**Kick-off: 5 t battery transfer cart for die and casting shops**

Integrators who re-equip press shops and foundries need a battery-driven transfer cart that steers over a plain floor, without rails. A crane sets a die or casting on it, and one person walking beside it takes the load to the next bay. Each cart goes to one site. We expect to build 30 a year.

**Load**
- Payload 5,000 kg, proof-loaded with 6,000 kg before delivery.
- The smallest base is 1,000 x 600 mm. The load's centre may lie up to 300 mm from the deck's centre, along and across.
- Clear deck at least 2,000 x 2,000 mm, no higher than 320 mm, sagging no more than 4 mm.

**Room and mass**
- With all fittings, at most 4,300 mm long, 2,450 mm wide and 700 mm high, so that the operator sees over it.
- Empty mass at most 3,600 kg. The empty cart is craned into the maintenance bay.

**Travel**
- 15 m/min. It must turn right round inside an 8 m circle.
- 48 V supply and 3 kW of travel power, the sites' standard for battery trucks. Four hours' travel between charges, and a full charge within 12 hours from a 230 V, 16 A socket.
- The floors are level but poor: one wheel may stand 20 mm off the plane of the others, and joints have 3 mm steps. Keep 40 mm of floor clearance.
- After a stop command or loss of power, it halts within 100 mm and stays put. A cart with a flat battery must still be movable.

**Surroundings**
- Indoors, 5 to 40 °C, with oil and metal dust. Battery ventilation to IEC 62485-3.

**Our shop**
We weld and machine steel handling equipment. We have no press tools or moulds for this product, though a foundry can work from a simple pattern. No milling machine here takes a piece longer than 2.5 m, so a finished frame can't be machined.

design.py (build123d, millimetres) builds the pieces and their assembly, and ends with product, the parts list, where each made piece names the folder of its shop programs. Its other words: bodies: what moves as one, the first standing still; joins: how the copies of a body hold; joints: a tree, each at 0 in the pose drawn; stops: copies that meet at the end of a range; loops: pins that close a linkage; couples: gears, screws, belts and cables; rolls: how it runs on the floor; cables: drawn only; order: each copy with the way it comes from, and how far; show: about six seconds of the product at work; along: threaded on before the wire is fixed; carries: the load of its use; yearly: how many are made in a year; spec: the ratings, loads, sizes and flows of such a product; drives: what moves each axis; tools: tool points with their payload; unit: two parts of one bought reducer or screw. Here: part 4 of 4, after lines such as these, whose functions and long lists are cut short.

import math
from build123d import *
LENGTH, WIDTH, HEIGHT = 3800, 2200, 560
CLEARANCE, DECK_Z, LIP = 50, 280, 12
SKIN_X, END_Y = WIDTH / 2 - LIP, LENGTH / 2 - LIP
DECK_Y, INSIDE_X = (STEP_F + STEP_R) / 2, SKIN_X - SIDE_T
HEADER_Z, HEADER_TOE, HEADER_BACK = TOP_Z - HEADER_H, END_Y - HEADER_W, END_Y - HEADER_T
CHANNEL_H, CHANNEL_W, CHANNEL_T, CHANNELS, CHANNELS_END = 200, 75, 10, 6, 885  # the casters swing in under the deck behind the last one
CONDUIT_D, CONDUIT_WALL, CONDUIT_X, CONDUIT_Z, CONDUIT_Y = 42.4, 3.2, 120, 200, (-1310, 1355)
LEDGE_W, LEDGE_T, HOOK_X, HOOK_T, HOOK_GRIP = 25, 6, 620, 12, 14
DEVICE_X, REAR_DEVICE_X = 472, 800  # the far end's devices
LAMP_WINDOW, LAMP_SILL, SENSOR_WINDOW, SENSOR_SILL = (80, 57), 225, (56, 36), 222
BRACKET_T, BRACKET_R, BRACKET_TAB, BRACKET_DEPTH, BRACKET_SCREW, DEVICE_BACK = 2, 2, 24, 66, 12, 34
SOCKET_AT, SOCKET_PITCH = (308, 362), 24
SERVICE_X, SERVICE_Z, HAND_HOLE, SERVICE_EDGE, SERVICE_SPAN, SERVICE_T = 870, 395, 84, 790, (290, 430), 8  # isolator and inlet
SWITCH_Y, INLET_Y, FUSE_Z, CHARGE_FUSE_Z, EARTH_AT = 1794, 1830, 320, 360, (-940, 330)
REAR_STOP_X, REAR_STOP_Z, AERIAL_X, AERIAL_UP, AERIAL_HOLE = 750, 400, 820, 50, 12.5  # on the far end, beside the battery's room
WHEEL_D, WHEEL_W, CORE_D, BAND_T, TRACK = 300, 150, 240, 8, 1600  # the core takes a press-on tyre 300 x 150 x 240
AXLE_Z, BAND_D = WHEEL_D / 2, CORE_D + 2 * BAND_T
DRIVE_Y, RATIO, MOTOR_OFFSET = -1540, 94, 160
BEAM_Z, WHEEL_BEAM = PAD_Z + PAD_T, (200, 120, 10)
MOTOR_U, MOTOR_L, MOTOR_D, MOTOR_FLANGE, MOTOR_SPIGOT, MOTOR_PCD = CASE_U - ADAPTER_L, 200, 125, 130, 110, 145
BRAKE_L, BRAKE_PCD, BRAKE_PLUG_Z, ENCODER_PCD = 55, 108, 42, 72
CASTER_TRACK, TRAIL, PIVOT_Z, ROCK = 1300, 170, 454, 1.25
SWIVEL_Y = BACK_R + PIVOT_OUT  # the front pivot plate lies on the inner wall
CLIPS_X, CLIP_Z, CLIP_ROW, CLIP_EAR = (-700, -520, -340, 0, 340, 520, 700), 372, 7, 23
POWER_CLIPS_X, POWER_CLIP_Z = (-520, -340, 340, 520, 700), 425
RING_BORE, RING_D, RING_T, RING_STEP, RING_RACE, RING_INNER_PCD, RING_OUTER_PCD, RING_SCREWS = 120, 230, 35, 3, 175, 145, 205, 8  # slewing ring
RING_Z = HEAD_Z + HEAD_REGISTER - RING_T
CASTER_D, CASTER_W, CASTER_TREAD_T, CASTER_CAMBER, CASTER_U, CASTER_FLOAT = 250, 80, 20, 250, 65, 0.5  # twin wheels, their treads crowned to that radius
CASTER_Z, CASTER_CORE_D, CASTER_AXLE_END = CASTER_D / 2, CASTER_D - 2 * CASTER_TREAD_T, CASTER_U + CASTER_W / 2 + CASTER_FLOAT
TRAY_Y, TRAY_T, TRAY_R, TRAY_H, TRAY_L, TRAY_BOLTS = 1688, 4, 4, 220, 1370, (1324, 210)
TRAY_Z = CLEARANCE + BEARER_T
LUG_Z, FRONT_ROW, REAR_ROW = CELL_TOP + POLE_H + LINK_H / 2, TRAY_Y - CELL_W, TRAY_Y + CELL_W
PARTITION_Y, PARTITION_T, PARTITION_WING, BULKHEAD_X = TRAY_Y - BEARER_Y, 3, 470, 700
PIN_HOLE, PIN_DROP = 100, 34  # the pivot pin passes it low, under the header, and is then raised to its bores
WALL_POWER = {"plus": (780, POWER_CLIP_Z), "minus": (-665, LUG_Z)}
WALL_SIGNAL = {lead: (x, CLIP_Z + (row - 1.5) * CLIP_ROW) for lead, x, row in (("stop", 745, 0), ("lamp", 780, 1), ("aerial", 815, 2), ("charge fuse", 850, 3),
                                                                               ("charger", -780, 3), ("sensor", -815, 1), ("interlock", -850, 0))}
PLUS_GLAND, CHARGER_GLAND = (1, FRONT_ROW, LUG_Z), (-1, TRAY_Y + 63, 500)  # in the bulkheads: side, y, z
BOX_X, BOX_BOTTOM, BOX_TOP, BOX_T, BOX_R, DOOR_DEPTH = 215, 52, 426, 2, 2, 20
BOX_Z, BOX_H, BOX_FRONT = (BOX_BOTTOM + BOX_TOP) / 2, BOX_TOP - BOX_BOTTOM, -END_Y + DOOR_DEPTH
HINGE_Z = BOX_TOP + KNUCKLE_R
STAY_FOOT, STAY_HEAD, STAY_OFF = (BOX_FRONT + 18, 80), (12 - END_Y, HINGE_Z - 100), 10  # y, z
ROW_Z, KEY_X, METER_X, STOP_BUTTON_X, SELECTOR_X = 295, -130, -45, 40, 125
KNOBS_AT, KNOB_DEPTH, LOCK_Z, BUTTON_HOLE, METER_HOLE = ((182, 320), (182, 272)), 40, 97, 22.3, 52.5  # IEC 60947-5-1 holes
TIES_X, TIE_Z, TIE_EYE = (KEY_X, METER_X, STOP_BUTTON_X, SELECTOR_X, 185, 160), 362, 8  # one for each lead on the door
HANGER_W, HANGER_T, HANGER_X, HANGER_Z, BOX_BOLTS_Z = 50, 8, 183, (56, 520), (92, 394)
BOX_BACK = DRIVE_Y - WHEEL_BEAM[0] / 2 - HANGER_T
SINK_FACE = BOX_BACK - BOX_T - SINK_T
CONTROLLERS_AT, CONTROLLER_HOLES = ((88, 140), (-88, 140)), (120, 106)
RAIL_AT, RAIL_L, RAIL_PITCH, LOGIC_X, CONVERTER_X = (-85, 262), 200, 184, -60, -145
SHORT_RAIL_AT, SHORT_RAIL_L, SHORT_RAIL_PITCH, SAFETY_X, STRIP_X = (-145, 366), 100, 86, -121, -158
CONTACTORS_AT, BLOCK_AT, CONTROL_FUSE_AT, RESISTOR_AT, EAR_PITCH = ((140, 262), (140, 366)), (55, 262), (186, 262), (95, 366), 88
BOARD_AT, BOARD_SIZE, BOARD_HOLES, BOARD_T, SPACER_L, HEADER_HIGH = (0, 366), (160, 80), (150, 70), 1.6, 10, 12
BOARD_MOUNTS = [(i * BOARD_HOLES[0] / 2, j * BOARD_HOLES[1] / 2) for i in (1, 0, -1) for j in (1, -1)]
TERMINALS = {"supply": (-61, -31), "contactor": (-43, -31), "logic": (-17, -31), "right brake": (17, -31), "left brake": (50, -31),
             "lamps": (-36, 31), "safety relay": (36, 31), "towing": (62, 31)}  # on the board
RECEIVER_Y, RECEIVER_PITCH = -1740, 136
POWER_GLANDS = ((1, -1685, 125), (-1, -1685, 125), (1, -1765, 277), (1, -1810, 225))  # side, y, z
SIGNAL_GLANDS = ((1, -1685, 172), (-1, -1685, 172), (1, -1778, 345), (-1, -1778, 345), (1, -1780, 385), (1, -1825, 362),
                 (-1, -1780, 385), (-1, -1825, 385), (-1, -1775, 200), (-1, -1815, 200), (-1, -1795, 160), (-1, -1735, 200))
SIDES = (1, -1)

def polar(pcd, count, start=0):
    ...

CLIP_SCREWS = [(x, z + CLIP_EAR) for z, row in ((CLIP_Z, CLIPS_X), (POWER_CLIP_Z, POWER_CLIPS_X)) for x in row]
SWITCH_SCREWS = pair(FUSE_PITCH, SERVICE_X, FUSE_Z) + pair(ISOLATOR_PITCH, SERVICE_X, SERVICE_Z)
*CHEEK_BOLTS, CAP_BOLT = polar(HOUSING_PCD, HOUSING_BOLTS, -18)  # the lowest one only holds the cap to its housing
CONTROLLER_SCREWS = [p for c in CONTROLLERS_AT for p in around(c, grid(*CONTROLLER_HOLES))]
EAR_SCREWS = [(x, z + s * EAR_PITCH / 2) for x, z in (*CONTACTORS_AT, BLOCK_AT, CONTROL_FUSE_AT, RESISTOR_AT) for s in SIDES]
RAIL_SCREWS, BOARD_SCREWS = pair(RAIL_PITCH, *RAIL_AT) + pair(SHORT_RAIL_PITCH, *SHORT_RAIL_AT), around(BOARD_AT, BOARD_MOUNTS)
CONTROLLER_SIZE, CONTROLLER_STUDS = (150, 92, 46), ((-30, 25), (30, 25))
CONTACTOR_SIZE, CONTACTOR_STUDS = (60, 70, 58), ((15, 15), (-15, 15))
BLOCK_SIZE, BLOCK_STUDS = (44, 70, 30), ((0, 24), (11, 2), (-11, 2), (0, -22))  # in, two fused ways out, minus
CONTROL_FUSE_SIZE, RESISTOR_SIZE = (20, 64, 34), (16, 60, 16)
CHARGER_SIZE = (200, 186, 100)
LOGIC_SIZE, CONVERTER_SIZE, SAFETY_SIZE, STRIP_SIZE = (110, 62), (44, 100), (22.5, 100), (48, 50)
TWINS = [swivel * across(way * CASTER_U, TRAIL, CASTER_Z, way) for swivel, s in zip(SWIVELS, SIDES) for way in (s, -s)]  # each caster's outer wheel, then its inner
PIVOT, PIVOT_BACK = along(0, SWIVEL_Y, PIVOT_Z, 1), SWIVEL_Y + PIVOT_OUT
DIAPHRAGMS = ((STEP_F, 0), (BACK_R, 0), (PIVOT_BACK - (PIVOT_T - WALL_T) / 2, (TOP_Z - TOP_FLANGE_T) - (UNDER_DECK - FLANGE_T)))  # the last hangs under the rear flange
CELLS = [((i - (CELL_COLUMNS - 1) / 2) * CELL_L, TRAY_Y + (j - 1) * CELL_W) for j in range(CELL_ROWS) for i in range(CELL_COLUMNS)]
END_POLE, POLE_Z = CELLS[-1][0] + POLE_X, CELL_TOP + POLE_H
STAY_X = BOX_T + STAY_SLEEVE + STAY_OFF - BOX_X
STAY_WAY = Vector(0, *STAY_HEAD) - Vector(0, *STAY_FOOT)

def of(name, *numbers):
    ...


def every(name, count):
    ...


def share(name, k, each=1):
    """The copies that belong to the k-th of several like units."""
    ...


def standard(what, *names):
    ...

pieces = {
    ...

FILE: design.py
    **standard("ISO4017 M8x20", "Box bolt"),
    **standard("ISO4017 M8x12", "Tray bolt, thread lock"),
    **standard("ISO4762 M10x50", "Crown screw, thread lock", "Head screw, thread lock"),
    **standard("ISO4762 M8x25", "Motor screw, thread lock"),
    **standard("ISO4762 M6x65", "Brake screw"),
    **standard("ISO7380 M6x12", "Skirt screw", "Switchgear screw", "Charger screw", "Clip screw", "Earth screw"),
    **standard("ISO7380 M4x20", "Sleeve screw, thread lock"),
    **standard("ISO7380 M4x12", "Plate screw", "Unit screw"),
    **standard("ISO7380 M4x10", "Bracket screw", "Device screw", "Rail screw", "Hinge screw", "Receiver screw", "Stay screw, thread lock"),
    **standard("ISO7380 M4x6", "Cam screw"),
    **standard("CLINCH M4", "Skirt nut", "Box nut", "Door nut"),
    **standard("ISO7380 M3x10", "Inlet screw"),
    **standard("ISO7380 M3x6", "Socket screw", "Board screw", "Encoder screw, thread lock"),
    **standard("ISO4026 M5x8", "Coupling screw, thread lock"),
    **standard("ISO4026 M3x3", "Hub screw, thread lock"),
    **standard("ISO7089 M16", "Washer"),
    **standard("ISO2338 12x32", "Dowel"),
}

# ---- Bodies and joints
HANDS = ((1, "left", 1), (2, "right", -1))  # number, name, side
bodies, joints, joins = {"frame": ["Deck plate-1"]}, [], []


def join(how, firsts, seconds):
    joins.extend([a, b, how] for a in firsts for b in seconds)


def twins(k, hand, s):
    """A caster's two wheels: number, name, and the side of the leg that each is on."""
    return (2 * k - 1, f"{hand} caster wheel", s), (2 * k, f"{hand} inner caster wheel", -s)


def hinge(name, on, moves, place, axis, **more):
    joints.append({"name": name, "type": "hinge", "on": on, "moves": moves, "at": list(place), "axis": list(axis), **more})


bodies["levelling beam"] = ["Beam sole-1", "Beam top-1", "Beam boss-1", "Grease nipple-5", *every("Beam web", 2), *every("Beam diaphragm", 2), *every("Pivot bush", 2),
                            *every("Swivel head", 2), *every("Slewing outer ring", 2), *every("Head screw, thread lock", 2 * RING_SCREWS),
                            *every("Caster bolt, thread lock", 8), *of("Washer", *range(9, 17))]
hinge("levelling", "frame", "levelling beam", (0, SWIVEL_Y, PIVOT_Z), (0, 1, 0), range=[-ROCK, ROCK], holds_by="load")  # it follows the floor
for k, hand, s in HANDS:
    bodies[f"{hand} drive wheel"] = [*[f"{n}-{k}" for n in ("Drive shaft", "Drive wheel core", "Tyre band", "Tread", "Wheel key", "Reducer key", "Outer sleeve", "Inner sleeve", "Reducer output")],
                                     *share("Roller bearing inner ring", k, 2), *share("End plate", k, 2), *share("Shaft bolt, thread lock", k, 2)]
    bodies[f"{hand} rotor"] = [f"{n}-{k}" for n in ("Motor rotor", "Reducer input", "Brake disc", "Encoder hub", "Coupling screw, thread lock", "Hub screw, thread lock")]
    bodies[f"{hand} fork"] = [*[f"{n}-{k}" for n in ("Fork crown", "Fork leg", "Caster axle", "Slewing inner ring")], *share("Crown screw, thread lock", k, RING_SCREWS),
                              *share("Ball bearing inner ring", k, 4), *share("Axle washer", k, 2), *share("Axle bolt, thread lock", k, 2)]
    hinge(f"{hand} drive wheel", "frame", f"{hand} drive wheel", (s * TRACK / 2, DRIVE_Y, AXLE_Z), (1, 0, 0))
    hinge(f"{hand} rotor", "frame", f"{hand} rotor", (s * (TRACK / 2 + MOTOR_U), DRIVE_Y, AXLE_Z + MOTOR_OFFSET), (1, 0, 0))
    hinge(f"{hand} caster swivel", "levelling beam", f"{hand} fork", (s * CASTER_TRACK / 2, SWIVEL_Y, RING_Z + RING_T / 2), (0, 0, 1))
    for n, wheel, way in twins(k, hand, s):
        bodies[wheel] = [f"Caster wheel core-{n}", f"Caster tread-{n}", *share("Ball bearing outer ring", n, 2)]
        hinge(wheel, f"{hand} fork", wheel, (s * CASTER_TRACK / 2 + way * CASTER_U, SWIVEL_Y + TRAIL, CASTER_Z), (1, 0, 0))

CONTROLS = ["Key switch-1", *every("Switch key", 2), "Key ring-1", "Charge meter-1", "Emergency stop base-1", "Emergency stop button-1", "Selector-1", *every("Speed knob", 2), *every("Knob cap", 2)]
bodies["door"] = ["Box door-1", *CONTROLS, "Meter nut-1", *every("Contact block", 3), *every("Door hinge leaf", 2), *of("Hinge screw", 5, 6, 7, 8), "Door lock-1", *every("Ring nut", 3),
                  *every("Door nut", 4), "Stay lug-1", "Stay stud-2", "Stay screw, thread lock-1", "Door gasket-1", *every("Tie mount", len(TIES_X))]
bodies["stay tube"], bodies["stay rod"] = ["Stay tube-1"], ["Stay rod-1"]
bodies["lock"] = ["Lock spindle-1", "Lock cam-1", "Cam screw-1"]
DOOR_OPEN = round(2 * math.degrees(math.atan((HEADER_Z - HINGE_Z) / DOOR_DEPTH)) - 0.1, 1)
hinge("door", "frame", "door", (0, BOX_FRONT, HINGE_Z), (-1, 0, 0), range=[0, DOOR_OPEN], after={"door lock": 90}, holds_by=["Stay rod-1", "Stay tube-1"])
hinge("stay swing", "frame", "stay tube", (STAY_X, *STAY_FOOT), (1, 0, 0))  # the door swings it through 14 degrees only
joints.append({"name": "stay stroke", "type": "slide", "on": "stay tube", "moves": "stay rod", "at": [STAY_X, *STAY_HEAD], "axis": list(STAY_WAY.normalized()), "range": [0, 150]})
hinge("door lock", "door", "lock", (0, -END_Y, LOCK_Z), (0, 1, 0), range=[0, 90], holds_by=["Lock spindle-1", "Door lock-1"])

# ---- Joins; all welds are gas-shielded
WEBS, SKINS, MEMBERS = every("Girder web", 2), every("Side plate", 2), every("Cross member", CHANNELS)
PIVOT_PLATES, HEADERS, SERVICE_PLATES = ["Rear pivot plate-1", "Front pivot plate-1"], ["Header-1", "Rear header-1"], ["Switch plate-1", "Inlet plate-1"]
BULKHEADS = ["Switch bulkhead-1", "Charger bulkhead-1"]
join("weld", WEBS, [*MEMBERS, "Wheel beam-1", *PIVOT_PLATES, *every("Battery bearer", 2), *every("Inner wall", 2), *HEADERS, "Deck plate-1"])
join("weld", SKINS, [*every("Inner wall", 2), *HEADERS, "Deck plate-1"])
join("weld", ["Deck plate-1"], [*MEMBERS, *every("Deck rib", 15), *every("Inner wall", 2)])
join("weld", every("Conduit", 2), [MEMBERS[0], MEMBERS[-1]])
join("weld", ["Wheel beam-1"], [*every("Wheel pad", 2), *every("Box hanger", 2), *every("Front gusset", 4), *share("Lifting lug", 1, 2)])
join("weld", ["Rear pivot plate-1"], [*share("Lifting lug", 2, 2), "Pivot flange-1"])
join("weld", ["Box keel-1"], ["Wheel beam-1", MEMBERS[0]])
join("weld", PIVOT_PLATES, every("Beam stop", 2))
join("weld", ["Inner wall-1"], [*every("Front gusset", 4), "Cover ledge-1"])
join("weld", ["Inner wall-2"], ["Front pivot plate-1", "Cover ledge-2"])
join("weld", ["Battery wall-1"], [*WEBS, "Battery bearer-1", *BULKHEADS])
join("weld", BULKHEADS, [*every("Battery bearer", 2), "Rear header-1"])
join("weld", ["Battery bearer-2"], of("Skirt post", 7, 8, 10, 11))
join("clamp", ["Edge seal-1"], ["Battery wall-1", *BULKHEADS])
join("press", ["Battery wall-1"], ["Blind grommet-1"])
for bay in range(1, CHANNELS):
    join("weld", share("Deck rib", bay, 3), MEMBERS[bay - 1:bay + 1])
join("weld", every("Beam web", 2), ["Beam sole-1", "Beam top-1", "Beam boss-1", *every("Beam diaphragm", 2)])
join("press", ["Beam boss-1"], every("Pivot bush", 2))
join("weld", ["Battery tray-1"], every("Tray end", 2))
join("weld", ["Box wrap-1", "Box rim-1"], ["Box top-1", "Box floor-1"])
join("weld", ["Box rim-1"], ["Box wrap-1", "Box collar-1"])
join("weld", ["Box door-1"], ["Stay lug-1"])
join("glue", ["Box door-1"], ["Door gasket-1", *every("Tie mount", len(TIES_X))])
join("press", ["Box top-1"], every("Box nut", 6))
join("press", ["Box door-1"], every("Door nut", 4))
for k, panel in enumerate(("Lamp skirt-1", "Rear skirt-1", "Sensor skirt-1", "Rear skirt-1"), 1):
    join("press", [panel], share("Skirt nut", k, 2))
join("snap", ["Mounting rail-1"], ["Logic unit-1", "Converter-1"])
join("snap", ["Short rail-1"], ["Safety relay-1", "Terminal strip-1"])
join("rests", ["Test weight-1"], ["Deck plate-1"])
for k, _, s in HANDS:
    join("weld", [WEBS[k - 1], SKINS[k - 1]], [f"{n}-{k}" for n in ("Bottom flange", "Deck flange", "Front flange", "Rear flange")])
    join("weld", [WEBS[k - 1]], [SERVICE_PLATES[k - 1], *share("Girder diaphragm", k, len(DIAPHRAGMS))])
    join("weld", [f"Rear flange-{k}"], of("Girder diaphragm", k * len(DIAPHRAGMS)))
    join("weld", [HEADERS[k - 1]], share("Skirt post", k, 6))
    join("weld", [SKINS[k - 1]], of("Skirt post", 3 * k, 15 - 3 * k))
    join("weld", [f"Foot rail-{k}"], [WEBS[k - 1], f"Bottom flange-{k}", *share("Skirt post", k, 3)[:2]])
    join("weld", [("Front cover-1", "Rear cover-1")[k - 1]], [*share("Cover hook", k, 2), *share("Lifting nut", k, 2)])
    join("press", [f"Conduit-{k}"], share("Cable bush", k, 2))
    join("rests", [f"Test weight-{k + 1}"], [f"Test weight-{k}"])
    join("weld", [f"Drive plate-{k}"], share("Drive cheek", k, 2))
    join("weld", share("Drive web", k, 2), [f"Drive plate-{k}", *share("Drive cheek", k, 2)])
    join("press", [f"Drive plate-{k}"], share("Dowel", k, 2))
    join("press", [f"Drive wheel core-{k}"], [f"Tyre band-{k}"])
    join("press", [f"Drive shaft-{k}"], [f"Drive wheel core-{k}", *share("Roller bearing inner ring", k, 2), f"Wheel key-{k}", f"Reducer key-{k}"])
    for seat, seal in zip([*share("Bearing housing", k, 2), f"Seal cap-{k}"], share("Drive seal", k, 3)):
        join("press", [seat], [seal])  # lip seals are 0.3 over their nominal size
    join("weld", [f"Torque arm-{k}"], [f"Arm boss-{k}"])
    join("press", [f"Arm boss-{k}"], [f"Torque bush-{k}"])
    join("press", [f"Speed knob-{k}"], [f"Knob cap-{k}"])
    join("weld", [f"Fork crown-{k}"], [f"Fork leg-{k}"])
    join("press", [f"Fork leg-{k}"], [f"Caster axle-{k}"])
for n in range(1, len(TWINS) + 1):
    join("press", [f"Caster wheel core-{n}"], share("Ball bearing outer ring", n, 2))

# ---- Order of assembly
ABOVE, BELOW, AHEAD, BEHIND, LEFT, RIGHT = (0, 0, 1), (0, 0, -1), (0, -1, 0), (0, 1, 0), (1, 0, 0), (-1, 0, 0)


def put(copies, way=None, travel=0, **more):
    return {"put": [copies] if isinstance(copies, str) else copies, **({"from": list(way), "travel": travel} if way else {}), **more}


def group(name, *steps):
    return {"group": name, "steps": list(steps)}


def frame_steps():
    steps = [put(WEBS)]
    for bay in range(1, CHANNELS + 1):
        steps += [put(MEMBERS[bay - 1], ABOVE, 500)] + ([put(share("Deck rib", bay, 3), BEHIND, 100)] if bay < CHANNELS else [])
    steps += [put(every("Conduit", 2), AHEAD, 3400),
              group("wheel beam", put("Wheel beam-1"), put(share("Lifting lug", 1, 2), BEHIND, 40), put(every("Wheel pad", 2), BELOW, 40)),
              put("@wheel beam", ABOVE, 200),  # its pads are machined before it goes into the frame
              put(every("Box hanger", 2), AHEAD, 300), put("Box keel-1", BELOW, 400),
              group("pivot plate", put("Rear pivot plate-1"), put(share("Lifting lug", 2, 2), AHEAD, 40), put("Pivot flange-1", BEHIND, 40)),
              put("@pivot plate", ABOVE, 300), put("Front pivot plate-1", ABOVE, 300), put(every("Beam stop", 2), BELOW, 350),
              put(every("Battery bearer", 2), BELOW, 100), put("Battery wall-1", ABOVE, 440), put(BULKHEADS, ABOVE, 510), put(SERVICE_PLATES, ABOVE, 300)]
    for k, _, s in HANDS:
        steps += [put([f"{n}-{k}" for n in ("Bottom flange", "Deck flange", "Front flange", "Rear flange")], (s, 0, 0), 120), put(share("Girder diaphragm", k, len(DIAPHRAGMS)), (s, 0, 0), 120)]
    steps += [put(every("Inner wall", 2), ABOVE, 300), put(every("Front gusset", 4), ABOVE, 300), put(every("Cover ledge", 2), ABOVE, 60),
              put(HEADERS[0], AHEAD, 80), put(HEADERS[1], BEHIND, 80), put(SKINS[0], LEFT, 50), put(SKINS[1], RIGHT, 50), put("Deck plate-1", ABOVE, 300),
              put(every("Skirt post", 12), BELOW, 420), put(every("Foot rail", 2), BELOW, 40)]
    return steps

def drive_steps(k, hand, s):
    out, inward = (s, 0, 0), (-s, 0, 0)
    one = lambda *names: [f"{n}-{k}" for n in names]
    housings, nipples, valves, plates, bolts = (share(n, k, 2) for n in ("Bearing housing", "Grease nipple", "Relief valve", "End plate", "Shaft bolt, thread lock"))
    seals, cap_bolts = share("Drive seal", k, 3), share("Cap bolt, thread lock", k, 2)
    housing_bolts = [share("Housing bolt, thread lock", n, len(CHEEK_BOLTS)) for n in (2 * k - 1, 2 * k)]
    rings = list(zip(share("Roller bearing outer ring", k, 2), share("Roller bearing inner ring", k, 2)))
    return [
        group(f"{hand} wheel", put(one("Drive wheel core")), put(one("Tyre band", "Tread"), out, 160)),
        group(f"{hand} wheel set", put(one("Drive shaft")), put(one("Wheel key"), (0, s, 0), 30), put(f"@{hand} wheel", out, 210), put(one("Outer sleeve"), out, 80),
              put(housings[0], out, 80), put(housings[1], inward, 300), put(seals[0], out, 80), put(seals[1], inward, 300), put(list(rings[0]), out, 60), put(list(rings[1]), inward, 280),
              put(plates[0], out, 30), put(bolts[0], out, 60), put(one("Blind cap"), out, 40), put(one("Inner sleeve"), inward, 250), put(one("Seal cap"), inward, 250),
              put(seals[2], inward, 250), put(cap_bolts[0], out, 40), put(cap_bolts[1], inward, 40), put([nipples[0], valves[1]], (0, s, 0), 20), put([nipples[1], valves[0]], (0, -s, 0), 20)),
        group(f"{hand} arm", put(one("Torque arm")), put(one("Arm boss"), out, 40), put(one("Torque bush"), out, 80)),
        group(f"{hand} reducer", put(one("Reducer case", "Reducer output", "Reducer input")), put(f"@{hand} arm", out, 30), put(share("Arm bolt, thread lock", k, 4), out, 80)),
        group(f"{hand} drive", put(one("Drive plate")), put(share("Drive cheek", k, 2), BELOW, 40), put(share("Drive web", k, 2), BELOW, 330), put(share("Dowel", k, 2), ABOVE, 40),
              put(f"@{hand} wheel set", BELOW, 300), put(housing_bolts[0], out, 70), put(housing_bolts[1], inward, 70),
              put(one("Reducer key"), (0, s, 0), 30), put(f"@{hand} reducer", inward, 280), put(plates[1], inward, 30), put(bolts[1], inward, 60),
              put(f"Washer-{16 + k}", inward, 30), put(one("Torque bolt, thread lock"), inward, 120), put(one("Motor housing", "Motor stator", "Motor rotor"), inward, 70),
              put(share("Motor screw, thread lock", k, 4), inward, 40), put(one("Coupling screw, thread lock"), BEHIND, 70),
              put(one("Brake body", "Brake disc"), inward, 100), put(share("Brake screw", k, 3), inward, 80),
              put(one("Encoder body", "Encoder hub"), inward, 40), put(share("Encoder screw, thread lock", k, 2), inward, 20), put(one("Hub screw, thread lock"), BEHIND, 30)),
        put(f"@{hand} drive", BELOW, 400), put(share("Washer", k, 4), ABOVE, 160), put(share("Pad bolt, thread lock", k, 4), ABOVE, 200)]


def caster_steps(k, hand, s):
    one = lambda *names: [f"{n}-{k}" for n in names]
    wheels, fitting = [], []
    for n, wheel, way in twins(k, hand, s):
        out, inward = (way, 0, 0), (-way, 0, 0)
        bearings = [list(rings) for rings in zip(share("Ball bearing outer ring", n, 2), share("Ball bearing inner ring", n, 2))]
        wheels.append(group(wheel, put([f"Caster wheel core-{n}", f"Caster tread-{n}"]), put(bearings[0], out, 30), put(bearings[1], inward, 30)))
        fitting += [put(f"@{wheel}", out, 120), put(f"Axle washer-{n}", out, 30), put(f"Axle bolt, thread lock-{n}", out, 60)]
    return [
        *wheels,
        group(f"{hand} caster", put(one("Fork crown")), put(one("Fork leg"), BELOW, 40), put(one("Caster axle"), LEFT, 200), put(one("Slewing inner ring", "Slewing outer ring"), ABOVE, 30),
              put(share("Crown screw, thread lock", k, RING_SCREWS), ABOVE, 60), put(one("Swivel head"), ABOVE, 30), put(share("Head screw, thread lock", k, RING_SCREWS), ABOVE, 80), *fitting),
        put(f"@{hand} caster", BELOW, 400), put(share("Washer", k + 2, 4), ABOVE, 160), put(share("Caster bolt, thread lock", k, 4), ABOVE, 200)]


def box_steps():
    glands = [step for name, places in (("Power gland", POWER_GLANDS), ("Signal gland", SIGNAL_GLANDS)) for s in SIDES
              for numbers in [[n for n, place in enumerate(places, 1) if place[0] == s]]
              for step in (put(of(name, *numbers), (s, 0, 0), 30), put(of(f"{name} nut", *numbers), (-s, 0, 0), 12))]
    return [
        group("plate", put("Heat sink plate-1"),
              put([*every("Motor controller", 2), *every("Contactor", 2), "Precharge resistor-1", "Control fuse-1", "Terminal block-1", "Mounting rail-1", "Short rail-1",
                   *every("Board spacer", len(BOARD_MOUNTS))], AHEAD, 30),
              put([*every("Unit screw", len(CONTROLLER_SCREWS + EAR_SCREWS)), *every("Rail screw", len(RAIL_SCREWS))], AHEAD, 80),
              put(["Logic unit-1", "Converter-1", "Safety relay-1", "Terminal strip-1"], AHEAD, 60),
              put("Stop board-1", AHEAD, 100), put(every("Board screw", len(BOARD_MOUNTS)), AHEAD, 30)),
        group("door", put("Box door-1"), put("Stay lug-1", BEHIND, 30), put(every("Door nut", 4), BELOW, 10), put(["Door gasket-1", *every("Tie mount", len(TIES_X))], BEHIND, 30),
              put(["Stay tube-1", "Stay rod-1", *every("Stay stud", 2)], BEHIND, 40), put("Stay screw, thread lock-1", LEFT, 20),
              put(CONTROLS, AHEAD, 60), put(["Meter nut-1", *every("Contact block", 3)], BEHIND, 60), put(["Door lock-1", "Lock spindle-1"], AHEAD, 40),
              put(every("Ring nut", 3), BEHIND, 50), put("Lock cam-1", BEHIND, 20), put("Cam screw-1", BEHIND, 20)),
        group("box", put("Box wrap-1"), put("Box floor-1", BELOW, 40), put("Box top-1", ABOVE, 20), put("Box rim-1", AHEAD, 20), put("Box collar-1", AHEAD, 20),
              put(every("Box nut", 6), BELOW, 10), put("@plate", path=[[0, 0, -8], [0, -250, 0]]), put(every("Plate screw", 2), BEHIND, 30), *glands,
              put("Radio receiver-1", ABOVE, 20), put(every("Receiver screw", 2), ABOVE, 60), put("Stay sleeve-1", path=[[15, 0, 0], [0, -50, 0]]),
              put("@door", path=[[0, 0, 10], [0, -80, 0]]), put("Sleeve screw, thread lock-1", RIGHT, 30),
              put([*every("Fixed hinge leaf", 2), *every("Door hinge leaf", 2)], ABOVE, 20), put(every("Hinge screw", 8), ABOVE, 20)),
        put("@box", BELOW, 500), put(every("Box bolt", 4), BEHIND, 30),
        put(every("Bundle clip", 2), BEHIND, 40), put(of("Clip screw", len(CLIP_SCREWS) + 1, len(CLIP_SCREWS) + 2), BEHIND, 50)]


def partition_steps():
    """The glands of the wall, then that of a bulkhead; they are numbered after the box's."""
    steps = []
    for name, before, leads, side in (("Signal gland", SIGNAL_GLANDS, WALL_SIGNAL, CHARGER_GLAND[0]), ("Power gland", POWER_GLANDS, WALL_POWER, PLUS_GLAND[0])):
        *wall, last = range(len(before) + 1, len(before) + len(leads) + 2)
        steps += [put(of(name, *wall), AHEAD, 30), put(of(f"{name} nut", *wall), BEHIND, 12), put(of(name, last), (side, 0, 0), 30), put(of(f"{name} nut", last), (-side, 0, 0), 12)]
    return steps


def device_steps(bracket, device, k, screws, outward):
    inward = tuple(-v for v in outward)
    return [put(share("Skirt nut", screws, 2), inward, 10), put(f"{bracket}-{k}", outward, 80), put(share("Bracket screw", screws, 2), outward, 20),
            put(f"{device}-{k}", inward, 80), put(share("Device screw", screws, 2), BELOW, 20)]


order = [
    *frame_steps(),
    put(of("Cable bush", 1, 3), AHEAD, 30), put(of("Cable bush", 2, 4), BEHIND, 30), put("Aerial-1", BEHIND, 30), put("Aerial nut-1", AHEAD, 30),
    *partition_steps(), *box_steps(),
    *[step for k, hand, s in HANDS for step in drive_steps(k, hand, s)],
    group("beam", put("Beam sole-1"), put(every("Beam web", 2), ABOVE, 20), put(every("Beam diaphragm", 2), ABOVE, 120), put("Beam boss-1", BEHIND, 240), put("Beam top-1", ABOVE, 20),
          put("Pivot bush-1", BEHIND, 80), put("Pivot bush-2", AHEAD, 80), put("Grease nipple-5", ABOVE, 40)),
    put("@beam", ABOVE, 200), put(every("Shim", 2), ABOVE, 150), put("Pivot pin-1", path=[[0, 320, 0], [0, 0, -PIN_DROP], [0, 520, 0]]), put("Keeper plate-1", LEFT, 100), put(every("Keeper bolt, thread lock", 2), BEHIND, 40),
    *[step for k, hand, s in HANDS for step in caster_steps(k, hand, s)],
    put(["Fuse-1", "Isolator-1", *every("Cable clip", len(CLIPS_X)), *every("Power clip", len(POWER_CLIPS_X))], BEHIND, 130),
    put([*every("Switchgear screw", len(SWITCH_SCREWS)), *every("Clip screw", len(CLIP_SCREWS))], BEHIND, 130), put("Charge fuse-1", AHEAD, 60), put(of("Switchgear screw", 5, 6), AHEAD, 60),
    put("Blind grommet-1", AHEAD, 20), put("Edge seal-1", ABOVE, 30), put("Charger-1", ABOVE, 520), put(every("Charger screw", 4), ABOVE, 120),
    put("Charging inlet-1", BEHIND, 40), put(every("Inlet screw", 2), BEHIND, 30), put("Earth lug-1", AHEAD, 20), put("Earth screw-1", AHEAD, 30),
    group("tray", put("Battery tray-1"), put(every("Tray end", 2), ABOVE, 260)),
    put("@tray", ABOVE, 520), put(every("Tray bolt, thread lock", 4), ABOVE, 40), put(every("Battery cell", len(CELLS)), ABOVE, 520), put(every("Clamp bar", 2), ABOVE, 140),
    put(every("Clamp bolt", 4), ABOVE, 40),
    *[put(of("Clamp nut", k, k + 2), path=[[0, 0, -20], [0, s * 50, 0], [0, 0, 180]]) for k, _, s in HANDS],
    put([*every("Cell link", len(CELLS) - 1), *every("Cable lug", 2)], ABOVE, 120), put(every("Terminal bolt", 2 * len(CELLS)), ABOVE, 40),
    group("lamp skirt", put("Lamp skirt-1"), *device_steps("Lamp bracket", "Alarm lamp", 1, 1, AHEAD)),
    group("sensor skirt", put("Sensor skirt-1"), *device_steps("Sensor bracket", "Obstacle sensor", 1, 3, AHEAD), put("Pendant socket-1", AHEAD, 40), put(every("Socket screw", 4), AHEAD, 40),
          put("Bridging plug-1", AHEAD, 30)),
    group("rear skirt", put("Rear skirt-1"), *device_steps("Lamp bracket", "Alarm lamp", 2, 2, BEHIND), *device_steps("Sensor bracket", "Obstacle sensor", 2, 4, BEHIND),
          put(["Emergency stop base-2", "Emergency stop button-2"], BEHIND, 30), put("Contact block-4", AHEAD, 60)),
    put("@lamp skirt", AHEAD, 130), put("@sensor skirt", AHEAD, 130), put("@rear skirt", BEHIND, 100), put(share("Skirt screw", 1, 12), AHEAD, 30), put(share("Skirt screw", 2, 12), BEHIND, 30),
    group("front cover", put("Front cover-1"), put([*share("Cover hook", 1, 2), *share("Lifting nut", 1, 2)], BELOW, 20)), put("@front cover", path=[[0, -HOOK_GRIP - 2, 0], [0, 0, 60]]),
    group("rear cover", put("Rear cover-1"), put([*share("Cover hook", 2, 2), *share("Lifting nut", 2, 2)], BELOW, 20)), put("@rear cover", path=[[0, HOOK_GRIP + 2, 0], [0, 0, 60]]),
    put([*every("Cover bolt", 4), *every("Cover plug", 4)], ABOVE, 40), *[put(copy, ABOVE, 320) for copy in every("Test weight", 3)],
]


# ---- Cables
def cable(d, colour, *corners):
    """A run of straights with bends of over three diameters; a corner (x, y, z, body) lies on another body than the frame."""
    spots, owners = [Vector(c[:3]) for c in corners], [c[3] if len(c) > 3 else "frame" for c in corners]
    ways = [(b - a).normalized() for a, b in zip(spots, spots[1:])]
    through = [(owners[0], spots[0], ways[0])]
    for owner, spot, before, after in zip(owners[1:], spots[1:], ways, ways[1:]):
        reach = 3.15 * d * math.tan(math.radians(before.get_angle(after)) / 2)
        through += [(owner, spot - before * reach, before), (owner, spot + after * reach, after)]
    through.append((owners[-1], spots[-1], ways[-1]))
    return {"d": d, "finish": f"{colour} rubber", "through": [[owner, [round(v, 2) for v in spot], [round(v, 4) for v in way]] for owner, spot, way in through]}


def on_sink(centre, offset, depth):
    return (centre[0] + offset[0], SINK_FACE - depth, centre[1] + offset[1])


def terminal(name, shift=0):
    return on_sink(BOARD_AT, (TERMINALS[name][0] + shift, TERMINALS[name][1]), SPACER_L + BOARD_T + HEADER_HIGH)


def rail_terminals(centre, size):
    """The upper (1) and lower (-1) row of terminals of a unit on a rail."""
    return lambda x, row: on_sink(centre, (x, 35 * row), size[1] - 14)


def into(spot, y):
    """Straight in toward a terminal on the heat sink plate, from the level y."""
    return (spot[0], y, spot[2]), spot


def jumper(d, colour, start, end, y):
    return cable(d, colour, *into(start, y)[::-1], *into(end, y))


def to_door(d, start, loop, x, *corners):
    """From a terminal out and across to a slack loop, and over the top into its tie at x on the door; corners are (x, depth behind the door's face, z)."""
    over = TIE_Z + 30
    on_door = ((loop[0], 40, over), (x, TIE_DEPTH, over), *corners)
    return cable(d, "grey", *into(start, loop[1] + 6)[::-1], loop, *[(x, depth - END_Y, z, "door") for x, depth, z in on_door])


def through_gland(place, outside, inside):
    s, y, z = place
    return (s * outside, y, z), (s * inside, y, z)


def under_deck(side, z, dx, dz, lane):
    """Down from the height z behind the levelling beam, and forward through a conduit at (dx, dz) from its axis, dx outward.
    Then between the drives, which come out downward, and through the clip behind the box to the lane beside it."""
    x, inboard, low = side * (CONDUIT_X + dx), side * (CONDUIT_X - 20 + dx), CONDUIT_Z + dz
    return ((x, DROP_Y - dz, z), (x, DROP_Y - dz, low), (x, CONDUIT_Y[0] - 70, low), (inboard, DRIVE_Y + 80, low), (inboard, BUNDLE_Y + dx, low), (side * lane, BUNDLE_Y + dx, low))


def through_wall(x, z):
    return (x, PARTITION_Y + 50, z), (x, CLIP_Y, z)


def signal_run(lead, angle, lane):
    """Through its gland in the battery wall, along its row of the clips, and through the signal conduit at that angle round the bore."""
    (x, z), (dx, dz) = WALL_SIGNAL[lead], polar(18, 1, angle)[0]
    return *through_wall(x, z), (math.copysign(80, x) - CONDUIT_X, CLIP_Y, z), *under_deck(-1, z, -dx, dz, lane), (-lane, -1680, CONDUIT_Z + dz)


logic, converter = rail_terminals((LOGIC_X, RAIL_AT[1]), LOGIC_SIZE), rail_terminals((CONVERTER_X, RAIL_AT[1]), CONVERTER_SIZE)
safety, strip = rail_terminals((SAFETY_X, SHORT_RAIL_AT[1]), SAFETY_SIZE), rail_terminals((STRIP_X, SHORT_RAIL_AT[1]), STRIP_SIZE)
(BATTERY_IN, FIRST_OUT), (SECOND_IN, SECOND_OUT) = [[on_sink(centre, stud, CONTACTOR_SIZE[2] + 8) for stud in CONTACTOR_STUDS] for centre in CONTACTORS_AT]
BLOCK_IN, *BLOCK_WAYS, BLOCK_MINUS = [on_sink(BLOCK_AT, stud, BLOCK_SIZE[2] + 8) for stud in BLOCK_STUDS]
FUSE_IN, METER_FUSE, CONVERTER_FUSE = [on_sink(CONTROL_FUSE_AT, (0, z), CONTROL_FUSE_SIZE[2]) for z in (-24, 0, 27)]
RESISTOR_IN, RESISTOR_OUT = [on_sink(RESISTOR_AT, (0, z), RESISTOR_SIZE[2]) for z in (-24, 24)]
FIRST_COIL, SECOND_COIL, SECOND_MIRROR = [on_sink(CONTACTORS_AT[n], spot, CONTACTOR_SIZE[2]) for n, spot in ((0, (-15, -20)), (1, (-22, -26)), (1, (0, 30)))]
DROP_Y, CLIP_Y, BUNDLE_Y = PIVOT_BACK + 55, PIVOT_BACK + 6, BOX_BACK + HANGER_T + 16
(PLUS_X, _), (MINUS_X, _) = WALL_POWER.values()
MOTOR_Z, MOTOR_X, CHARGER_TOP = AXLE_Z + MOTOR_OFFSET, TRACK / 2 + MOTOR_U, TRAY_Z + CHARGER_SIZE[2]
CHARGE_FUSE_Y, TIE_DEPTH = SWITCH_Y - SERVICE_T - 18, BOX_T + TIE_EYE
BLOCK_TOP, DEVICE_Y, SWITCHGEAR_Y, POWER_CLIP_Y, INLET_BACK = ROW_Z + 20, END_Y - DEVICE_BACK, SWITCH_Y + 22, PIVOT_BACK + 8.5, INLET_Y - 30

# 48 V, 150 A: 24 cells - fuse - isolator - 35 mm2 - two contactors in series - distribution block - 80 A fuse and 10 mm2 to each motor controller (80 A peak)
#   - 3 x 6 mm2 with the Hall leads - its motor (37 A). The resistor across the second contactor charges the controllers; the logic unit closes that one a second later.
# 48 V, 30 A: inlet (230 V, 16 A, its earth on a screw of its own in the frame) - charger - 40 A fuse - the main fuse's battery side; its minus goes to the end pole. The charger's interlock goes to the logic unit.
# 48 V, ahead of the contactors: a short 10 mm2 link - control fuses - 1.5 mm2 to the converter (10 A) and, by way of the terminal strip, to the charge meter (1 A).
# 24 V, 5 A: the converter supplies the logic unit and the stop board; the logic unit supplies sensors and knobs, and through the strip the receiver, pendant and key switch.
# Stop chain, two channels, made up on the strip: safety relay - door button - rear button - receiver's stop contacts - pendant's stop button - safety relay.
#   Every stop button works in every mode: the selector only tells the logic unit whose commands count. The bridging plug takes the place of an absent pendant, and the
#   transmitter stays switched on. The key powers the relay. After a stop it needs a reset (key to start, or the start button of the control in use), and takes it only
#   while both contactors' mirror contacts are shut.
# Safety relay: one contact feeds the first contactor's coil (0.5 A), one the stop board, which switches the second contactor (0.5 A) and each brake (1.25 A) from it
#   on the logic unit's word; the board also switches the two alarm lamps (0.2 A each). Each encoder (5 V) goes to that side's controller.
#   Each coil lets go against a 50 V suppressor, so the brakes are on within 0.05 s.
# Towing a dead cart: a lead from any outside 24 V, 3 A, with a hold-to-release button, goes into the pendant socket in place of the bridging plug, and so opens the stop chain.
#   Its two poles pull in a relay on the stop board, which takes both brakes off the cart's supply and onto that lead. Let go, the brakes are on again.
#   The wheels then turn the motors, so the cart is towed no faster than it drives, 15 m/min.
# Each control in the door has a lead of its own: stop button 4 cores, key 3, selector 3, meter 2, each knob 3. The aerial's lead is coaxial.
cables = [
    cable(11, "red", (END_POLE + 40, FRONT_ROW, LUG_Z), (765, FRONT_ROW, LUG_Z), (765, SWITCHGEAR_Y, LUG_Z), (765, SWITCHGEAR_Y, FUSE_Z), (SERVICE_X - 49, SWITCHGEAR_Y, FUSE_Z)),
    cable(11, "red", *[(SERVICE_X + x, SWITCHGEAR_Y, z) for x, z in ((49, FUSE_Z), (90, FUSE_Z), (90, SERVICE_Z), (30, SERVICE_Z))]),
    cable(11, "red", (SERVICE_X - 30, SWITCHGEAR_Y, SERVICE_Z), (PLUS_X, SWITCHGEAR_Y, SERVICE_Z), (PLUS_X, 1720, SERVICE_Z), (PLUS_X, 1640, POWER_CLIP_Z),
          (PLUS_X, POWER_CLIP_Y, POWER_CLIP_Z), (240, POWER_CLIP_Y, POWER_CLIP_Z), *under_deck(1, POWER_CLIP_Z, 6.5, 0, 305), *through_gland(POWER_GLANDS[2], 305, BATTERY_IN[0]), BATTERY_IN),
    cable(11, "black", (-END_POLE - 40, REAR_ROW, LUG_Z), (MINUS_X, REAR_ROW, LUG_Z), (MINUS_X, PARTITION_Y - 45, LUG_Z), (MINUS_X, POWER_CLIP_Y, POWER_CLIP_Z), (-260, POWER_CLIP_Y, POWER_CLIP_Z),
          *under_deck(1, POWER_CLIP_Z, -6.5, 0, 285), *through_gland(POWER_GLANDS[3], 285, 150), *into(BLOCK_MINUS, POWER_GLANDS[3][1] + 10)),
    jumper(11, "red", FIRST_OUT, SECOND_IN, -1763), jumper(11, "red", SECOND_OUT, BLOCK_IN, -1763),
    jumper(3, "red", FIRST_OUT, RESISTOR_IN, -1738), jumper(3, "red", RESISTOR_OUT, SECOND_OUT, -1738),
    cable(8, "black", (-SERVICE_X, INLET_BACK, SERVICE_Z), (-SERVICE_X, TRAY_Y + 45, SERVICE_Z), (-SERVICE_X, TRAY_Y + 45, CHARGER_TOP)),
    cable(3.5, "green", (-SERVICE_X - 10, INLET_BACK, SERVICE_Z), (-SERVICE_X - 10, INLET_BACK - 20, SERVICE_Z), (EARTH_AT[0], INLET_BACK - 20, SERVICE_Z),
          (EARTH_AT[0], INLET_Y - SERVICE_T - 3, SERVICE_Z), (EARTH_AT[0], INLET_Y - SERVICE_T - 3, EARTH_AT[1] + 20)),
    cable(6, "black", (-780, CHARGER_GLAND[1], CHARGER_TOP), *through_gland(CHARGER_GLAND, 780, 660), (-END_POLE - 24, REAR_ROW, CHARGER_GLAND[2]), (-END_POLE - 24, REAR_ROW, LUG_Z + 7)),
    cable(6, "red", (-780, TRAY_Y - 63, CHARGER_TOP), (-780, TRAY_Y - 63, WALL_SIGNAL["charger"][1]), *through_wall(*WALL_SIGNAL["charger"])[1:], *through_wall(*WALL_SIGNAL["charge fuse"])[::-1],
          *[(SERVICE_X + x, y, CHARGE_FUSE_Z) for x, y in ((80, 1700), (80, CHARGE_FUSE_Y), (49, CHARGE_FUSE_Y))]),
    cable(6, "red", (SERVICE_X - 49, CHARGE_FUSE_Y, CHARGE_FUSE_Z), (778, CHARGE_FUSE_Y, CHARGE_FUSE_Z), (778, SWITCHGEAR_Y, FUSE_Z - 14), (SERVICE_X - 49, SWITCHGEAR_Y, FUSE_Z - 14)),
    jumper(7, "red", BATTERY_IN, FUSE_IN, -1750), jumper(3, "red", CONVERTER_FUSE, converter(-8, -1), -1790), jumper(3, "black", BLOCK_MINUS, converter(8, -1), -1782),
    jumper(3, "red", METER_FUSE, strip(19, -1), -1799), jumper(3, "black", converter(-16, -1), strip(-13, -1), -1768),
    jumper(5, "grey", converter(-8, 1), terminal("supply"), -1768), jumper(4, "grey", converter(8, 1), logic(-48, 1), -1762),
    jumper(5, "grey", logic(8, 1), terminal("logic"), -1735), jumper(7, "grey", logic(-34, 1), strip(-5, -1), -1788),
    jumper(5, "grey", strip(18, 1), safety(-7, -1), -1766), jumper(4, "grey", safety(6, 1), terminal("safety relay"), -1762),
    jumper(4, "grey", safety(5, -1), FIRST_COIL, -1776), jumper(3, "grey", safety(-3, 1), SECOND_MIRROR, -1770),
    cable(4, "grey", *into(strip(0, 1), -1756)[::-1], (-138, -1756, 414), (35, -1756, 414), *into(terminal("towing"), -1756)),
    cable(4, "grey", *into(terminal("contactor"), -1746)[::-1], (-15, -1746, 348), (80, -1746, 348), *into(SECOND_COIL, -1746)),
    cable(6, "grey", (DEVICE_X, 24 - DEVICE_Y, SENSOR_SILL + 16), (DEVICE_X, SIGNAL_GLANDS[4][1], SENSOR_SILL + 16), *through_gland(SIGNAL_GLANDS[4], DEVICE_X, 100), *into(logic(36, 1), -1762)),
    cable(6, "grey", (SOCKET_AT[0], 22 - END_Y, SOCKET_AT[1]), *through_gland(SIGNAL_GLANDS[5], SOCKET_AT[0], 180), (130, -1796, 366), (-110, -1796, 366), *into(strip(-9, 1), -1796)),
    cable(6, "grey", (-DEVICE_X, 26 - DEVICE_Y, LAMP_SILL + 9), (-DEVICE_X, SIGNAL_GLANDS[6][1], LAMP_SILL + 9), *through_gland(SIGNAL_GLANDS[6], DEVICE_X, 100), (-39, -1780, 385), *into(terminal("lamps", -3), -1735)),
    cable(6, "grey", (-60, RECEIVER_Y, BOX_TOP + 22), (-270, RECEIVER_Y, BOX_TOP + 22), *through_gland(SIGNAL_GLANDS[7], 270, 176), *into(strip(-18, 1), -1780)),
    cable(6, "grey", (REAR_DEVICE_X, DEVICE_Y - 26, LAMP_SILL + 9), (REAR_DEVICE_X, 1700, LAMP_SILL + 9),
          *signal_run("lamp", -72, 295), *through_gland(SIGNAL_GLANDS[9], 295, 184), (-184, -1815, 352), (-100, -1786, 352), (-60, -1745, 365), *into(terminal("lamps", 3), -1720)),
    cable(6, "grey", (REAR_STOP_X - 5, END_Y - 20, REAR_STOP_Z - 20), (REAR_STOP_X - 5, END_Y - 20, 345), (REAR_STOP_X - 5, 1700, 345),
          *signal_run("stop", 0, 275), *through_gland(SIGNAL_GLANDS[11], 275, 178), *into(strip(-20, -1), SIGNAL_GLANDS[11][1])),
    cable(5, "black", (AERIAL_X, END_Y - 18, HEADER_Z + AERIAL_UP), (AERIAL_X, 1700, HEADER_Z + AERIAL_UP),
          *signal_run("aerial", 144, 315), *[(x, RECEIVER_Y + 25, z) for x, z in ((-315, CONDUIT_Z + 30), (-315, BOX_TOP + 22), (-70, BOX_TOP + 22))]),
    cable(6, "grey", (-REAR_DEVICE_X, DEVICE_Y - 24, SENSOR_SILL + 16), (-REAR_DEVICE_X, 1700, SENSOR_SILL + 16),
          *signal_run("sensor", 72, 285), *through_gland(SIGNAL_GLANDS[8], 285, 170), *into(logic(-40, -1), -1775)),
    cable(6, "grey", (-850, TRAY_Y - 63, CHARGER_TOP), (-850, TRAY_Y - 63, WALL_SIGNAL["interlock"][1]),
          *signal_run("interlock", 216, 305)[1:], *through_gland(SIGNAL_GLANDS[10], 305, 150), *into(logic(-25, -1), -1797)),
    *[to_door(d, start, loop, x, (x, TIE_DEPTH, BLOCK_TOP)) for d, start, loop, x in
      ((5, strip(9, 1), (15, -1814, 320), STOP_BUTTON_X), (4, logic(-8, 1), (100, -1824, 300), SELECTOR_X), (4, strip(4, -1), (-100, -1824, 265), KEY_X))],
    to_door(4, strip(11, -1), (-75, -1813, 280), METER_X, (METER_X, TIE_DEPTH, 338), (METER_X, 58, 335), (METER_X, 58, ROW_Z), (METER_X, 40, ROW_Z)),
    *[to_door(4, logic(way, 1), (tie - 25, y, 300), tie, (tie, TIE_DEPTH, 345), (tie, 56, z + 27), (x, 56, z), (x, KNOB_DEPTH, z))
      for (x, z), way, y, tie in zip(KNOBS_AT, (48, 22), (-1811, -1817), TIES_X[-2:])],
]
for (k, hand, s), centre, way in zip(HANDS, CONTROLLERS_AT, BLOCK_WAYS):
    minus, plus = [on_sink(centre, stud, CONTROLLER_SIZE[2] + 8) for stud in CONTROLLER_STUDS]
    side, plug, brake, encoder = abs(centre[0]) + CONTROLLER_SIZE[0] / 2, MOTOR_X - 58, MOTOR_X - MOTOR_L - BRAKE_PLUG_Z, MOTOR_X - MOTOR_L - BRAKE_L - 20
    cables += [
        jumper(7, "red", way, plus, -1752), jumper(7, "black", BLOCK_MINUS, minus, -1740),
        jumper(4, "grey", logic(25 + 20 * s, -1), on_sink(centre, (0, -10), CONTROLLER_SIZE[2]), -1765),
        cable(13, "orange", (s * plug, DRIVE_Y - 97, MOTOR_Z), (s * plug, POWER_GLANDS[0][1], MOTOR_Z), *through_gland(POWER_GLANDS[k - 1], plug, side)),
        cable(6, "green", (s * encoder, DRIVE_Y - 37, MOTOR_Z), (s * encoder, -1622, MOTOR_Z), (s * 262, -1622, MOTOR_Z), (s * 262, SIGNAL_GLANDS[0][1], MOTOR_Z),
              *through_gland(SIGNAL_GLANDS[k - 1], 262, side)),
        cable(6, "grey", (s * brake, DRIVE_Y + 66.5, MOTOR_Z), (s * brake, DRIVE_Y + 150, MOTOR_Z), (s * brake, DRIVE_Y + 150, BEAM_Z - 20), (s * brake, DRIVE_Y + 80, BEAM_Z - 20),
              (s * 262, DRIVE_Y - 60, BEAM_Z - 20), (s * 262, -1690, BEAM_Z - 20), *through_gland(SIGNAL_GLANDS[k + 1], 262, 100), *into(terminal(f"{hand} brake"), SIGNAL_GLANDS[2][1]))]

PAYLOAD = 5000

product = {
    "name": "Battery trackless transfer cart 5 t",
    "yearly": 30,
    "pieces": pieces,
    "bodies": bodies,
    "joins": joins,
    "joints": joints,
    "stops": [{"joint": "levelling", "at": s * ROCK, "between": ["Beam sole-1", f"Beam stop-{k}"]} for k, _, s in HANDS],
    "loops": [{"between": ["stay rod", "door"], "at": [STAY_X, *STAY_HEAD], "axis": [1, 0, 0]}],
    "couples": [{"follows": f"{hand} rotor", "drive": f"{hand} drive wheel", "ratio": -RATIO, "between": [f"Reducer input-{k}", f"Reducer output-{k}"], "unit": True} for k, hand, _ in HANDS],
    # 9.5 N m x 94 x 0.9 at the wheel; the controller limits the peak to the reducer's rating (70 A). 1,500 rpm give 15 m/min.
    "drives": [{"joint": f"{hand} drive wheel", "by": [f"Motor stator-{k}", f"Motor rotor-{k}"], "rated": 800, "peak": 1500, "speed": 95, "brake": True} for k, hand, _ in HANDS],
    # The logic unit keeps the two wheels' speeds within 8 m/min of each other, so the cart turns at 5 degrees a second at most.
    # It sets the cart rolling before it lets it turn.
    "rolls": {"along": [0, -1, 0], "wheels": [*[[f"{hand} drive wheel", f"Tread-{k}"] for k, hand, _ in HANDS],
                                              *[[wheel, f"Caster tread-{n}"] for hand in HANDS for n, wheel, _ in twins(*hand)]]},
    "tools": [{"on": "Deck plate-1", "at": [0, DECK_Y, DECK_Z], "payload_kg": PAYLOAD}],
    "carries": [{"on": ["Deck plate-1"], "newtons": PAYLOAD * 9.81}],
    "cables": cables,
    "order": order,
    "show": [{"move": {"roll": 600}, "seconds": 2.5}, {"move": {"roll": 450, "left caster swivel": 180, "right caster swivel": 180}, "seconds": 1.5}, {"move": {"roll": 0}, "seconds": 2}],
    "spec": {"size": [WIDTH, None, None], "grams": 3200000, "volts": 48, "watts": 3000, "run_hours": 4},
}
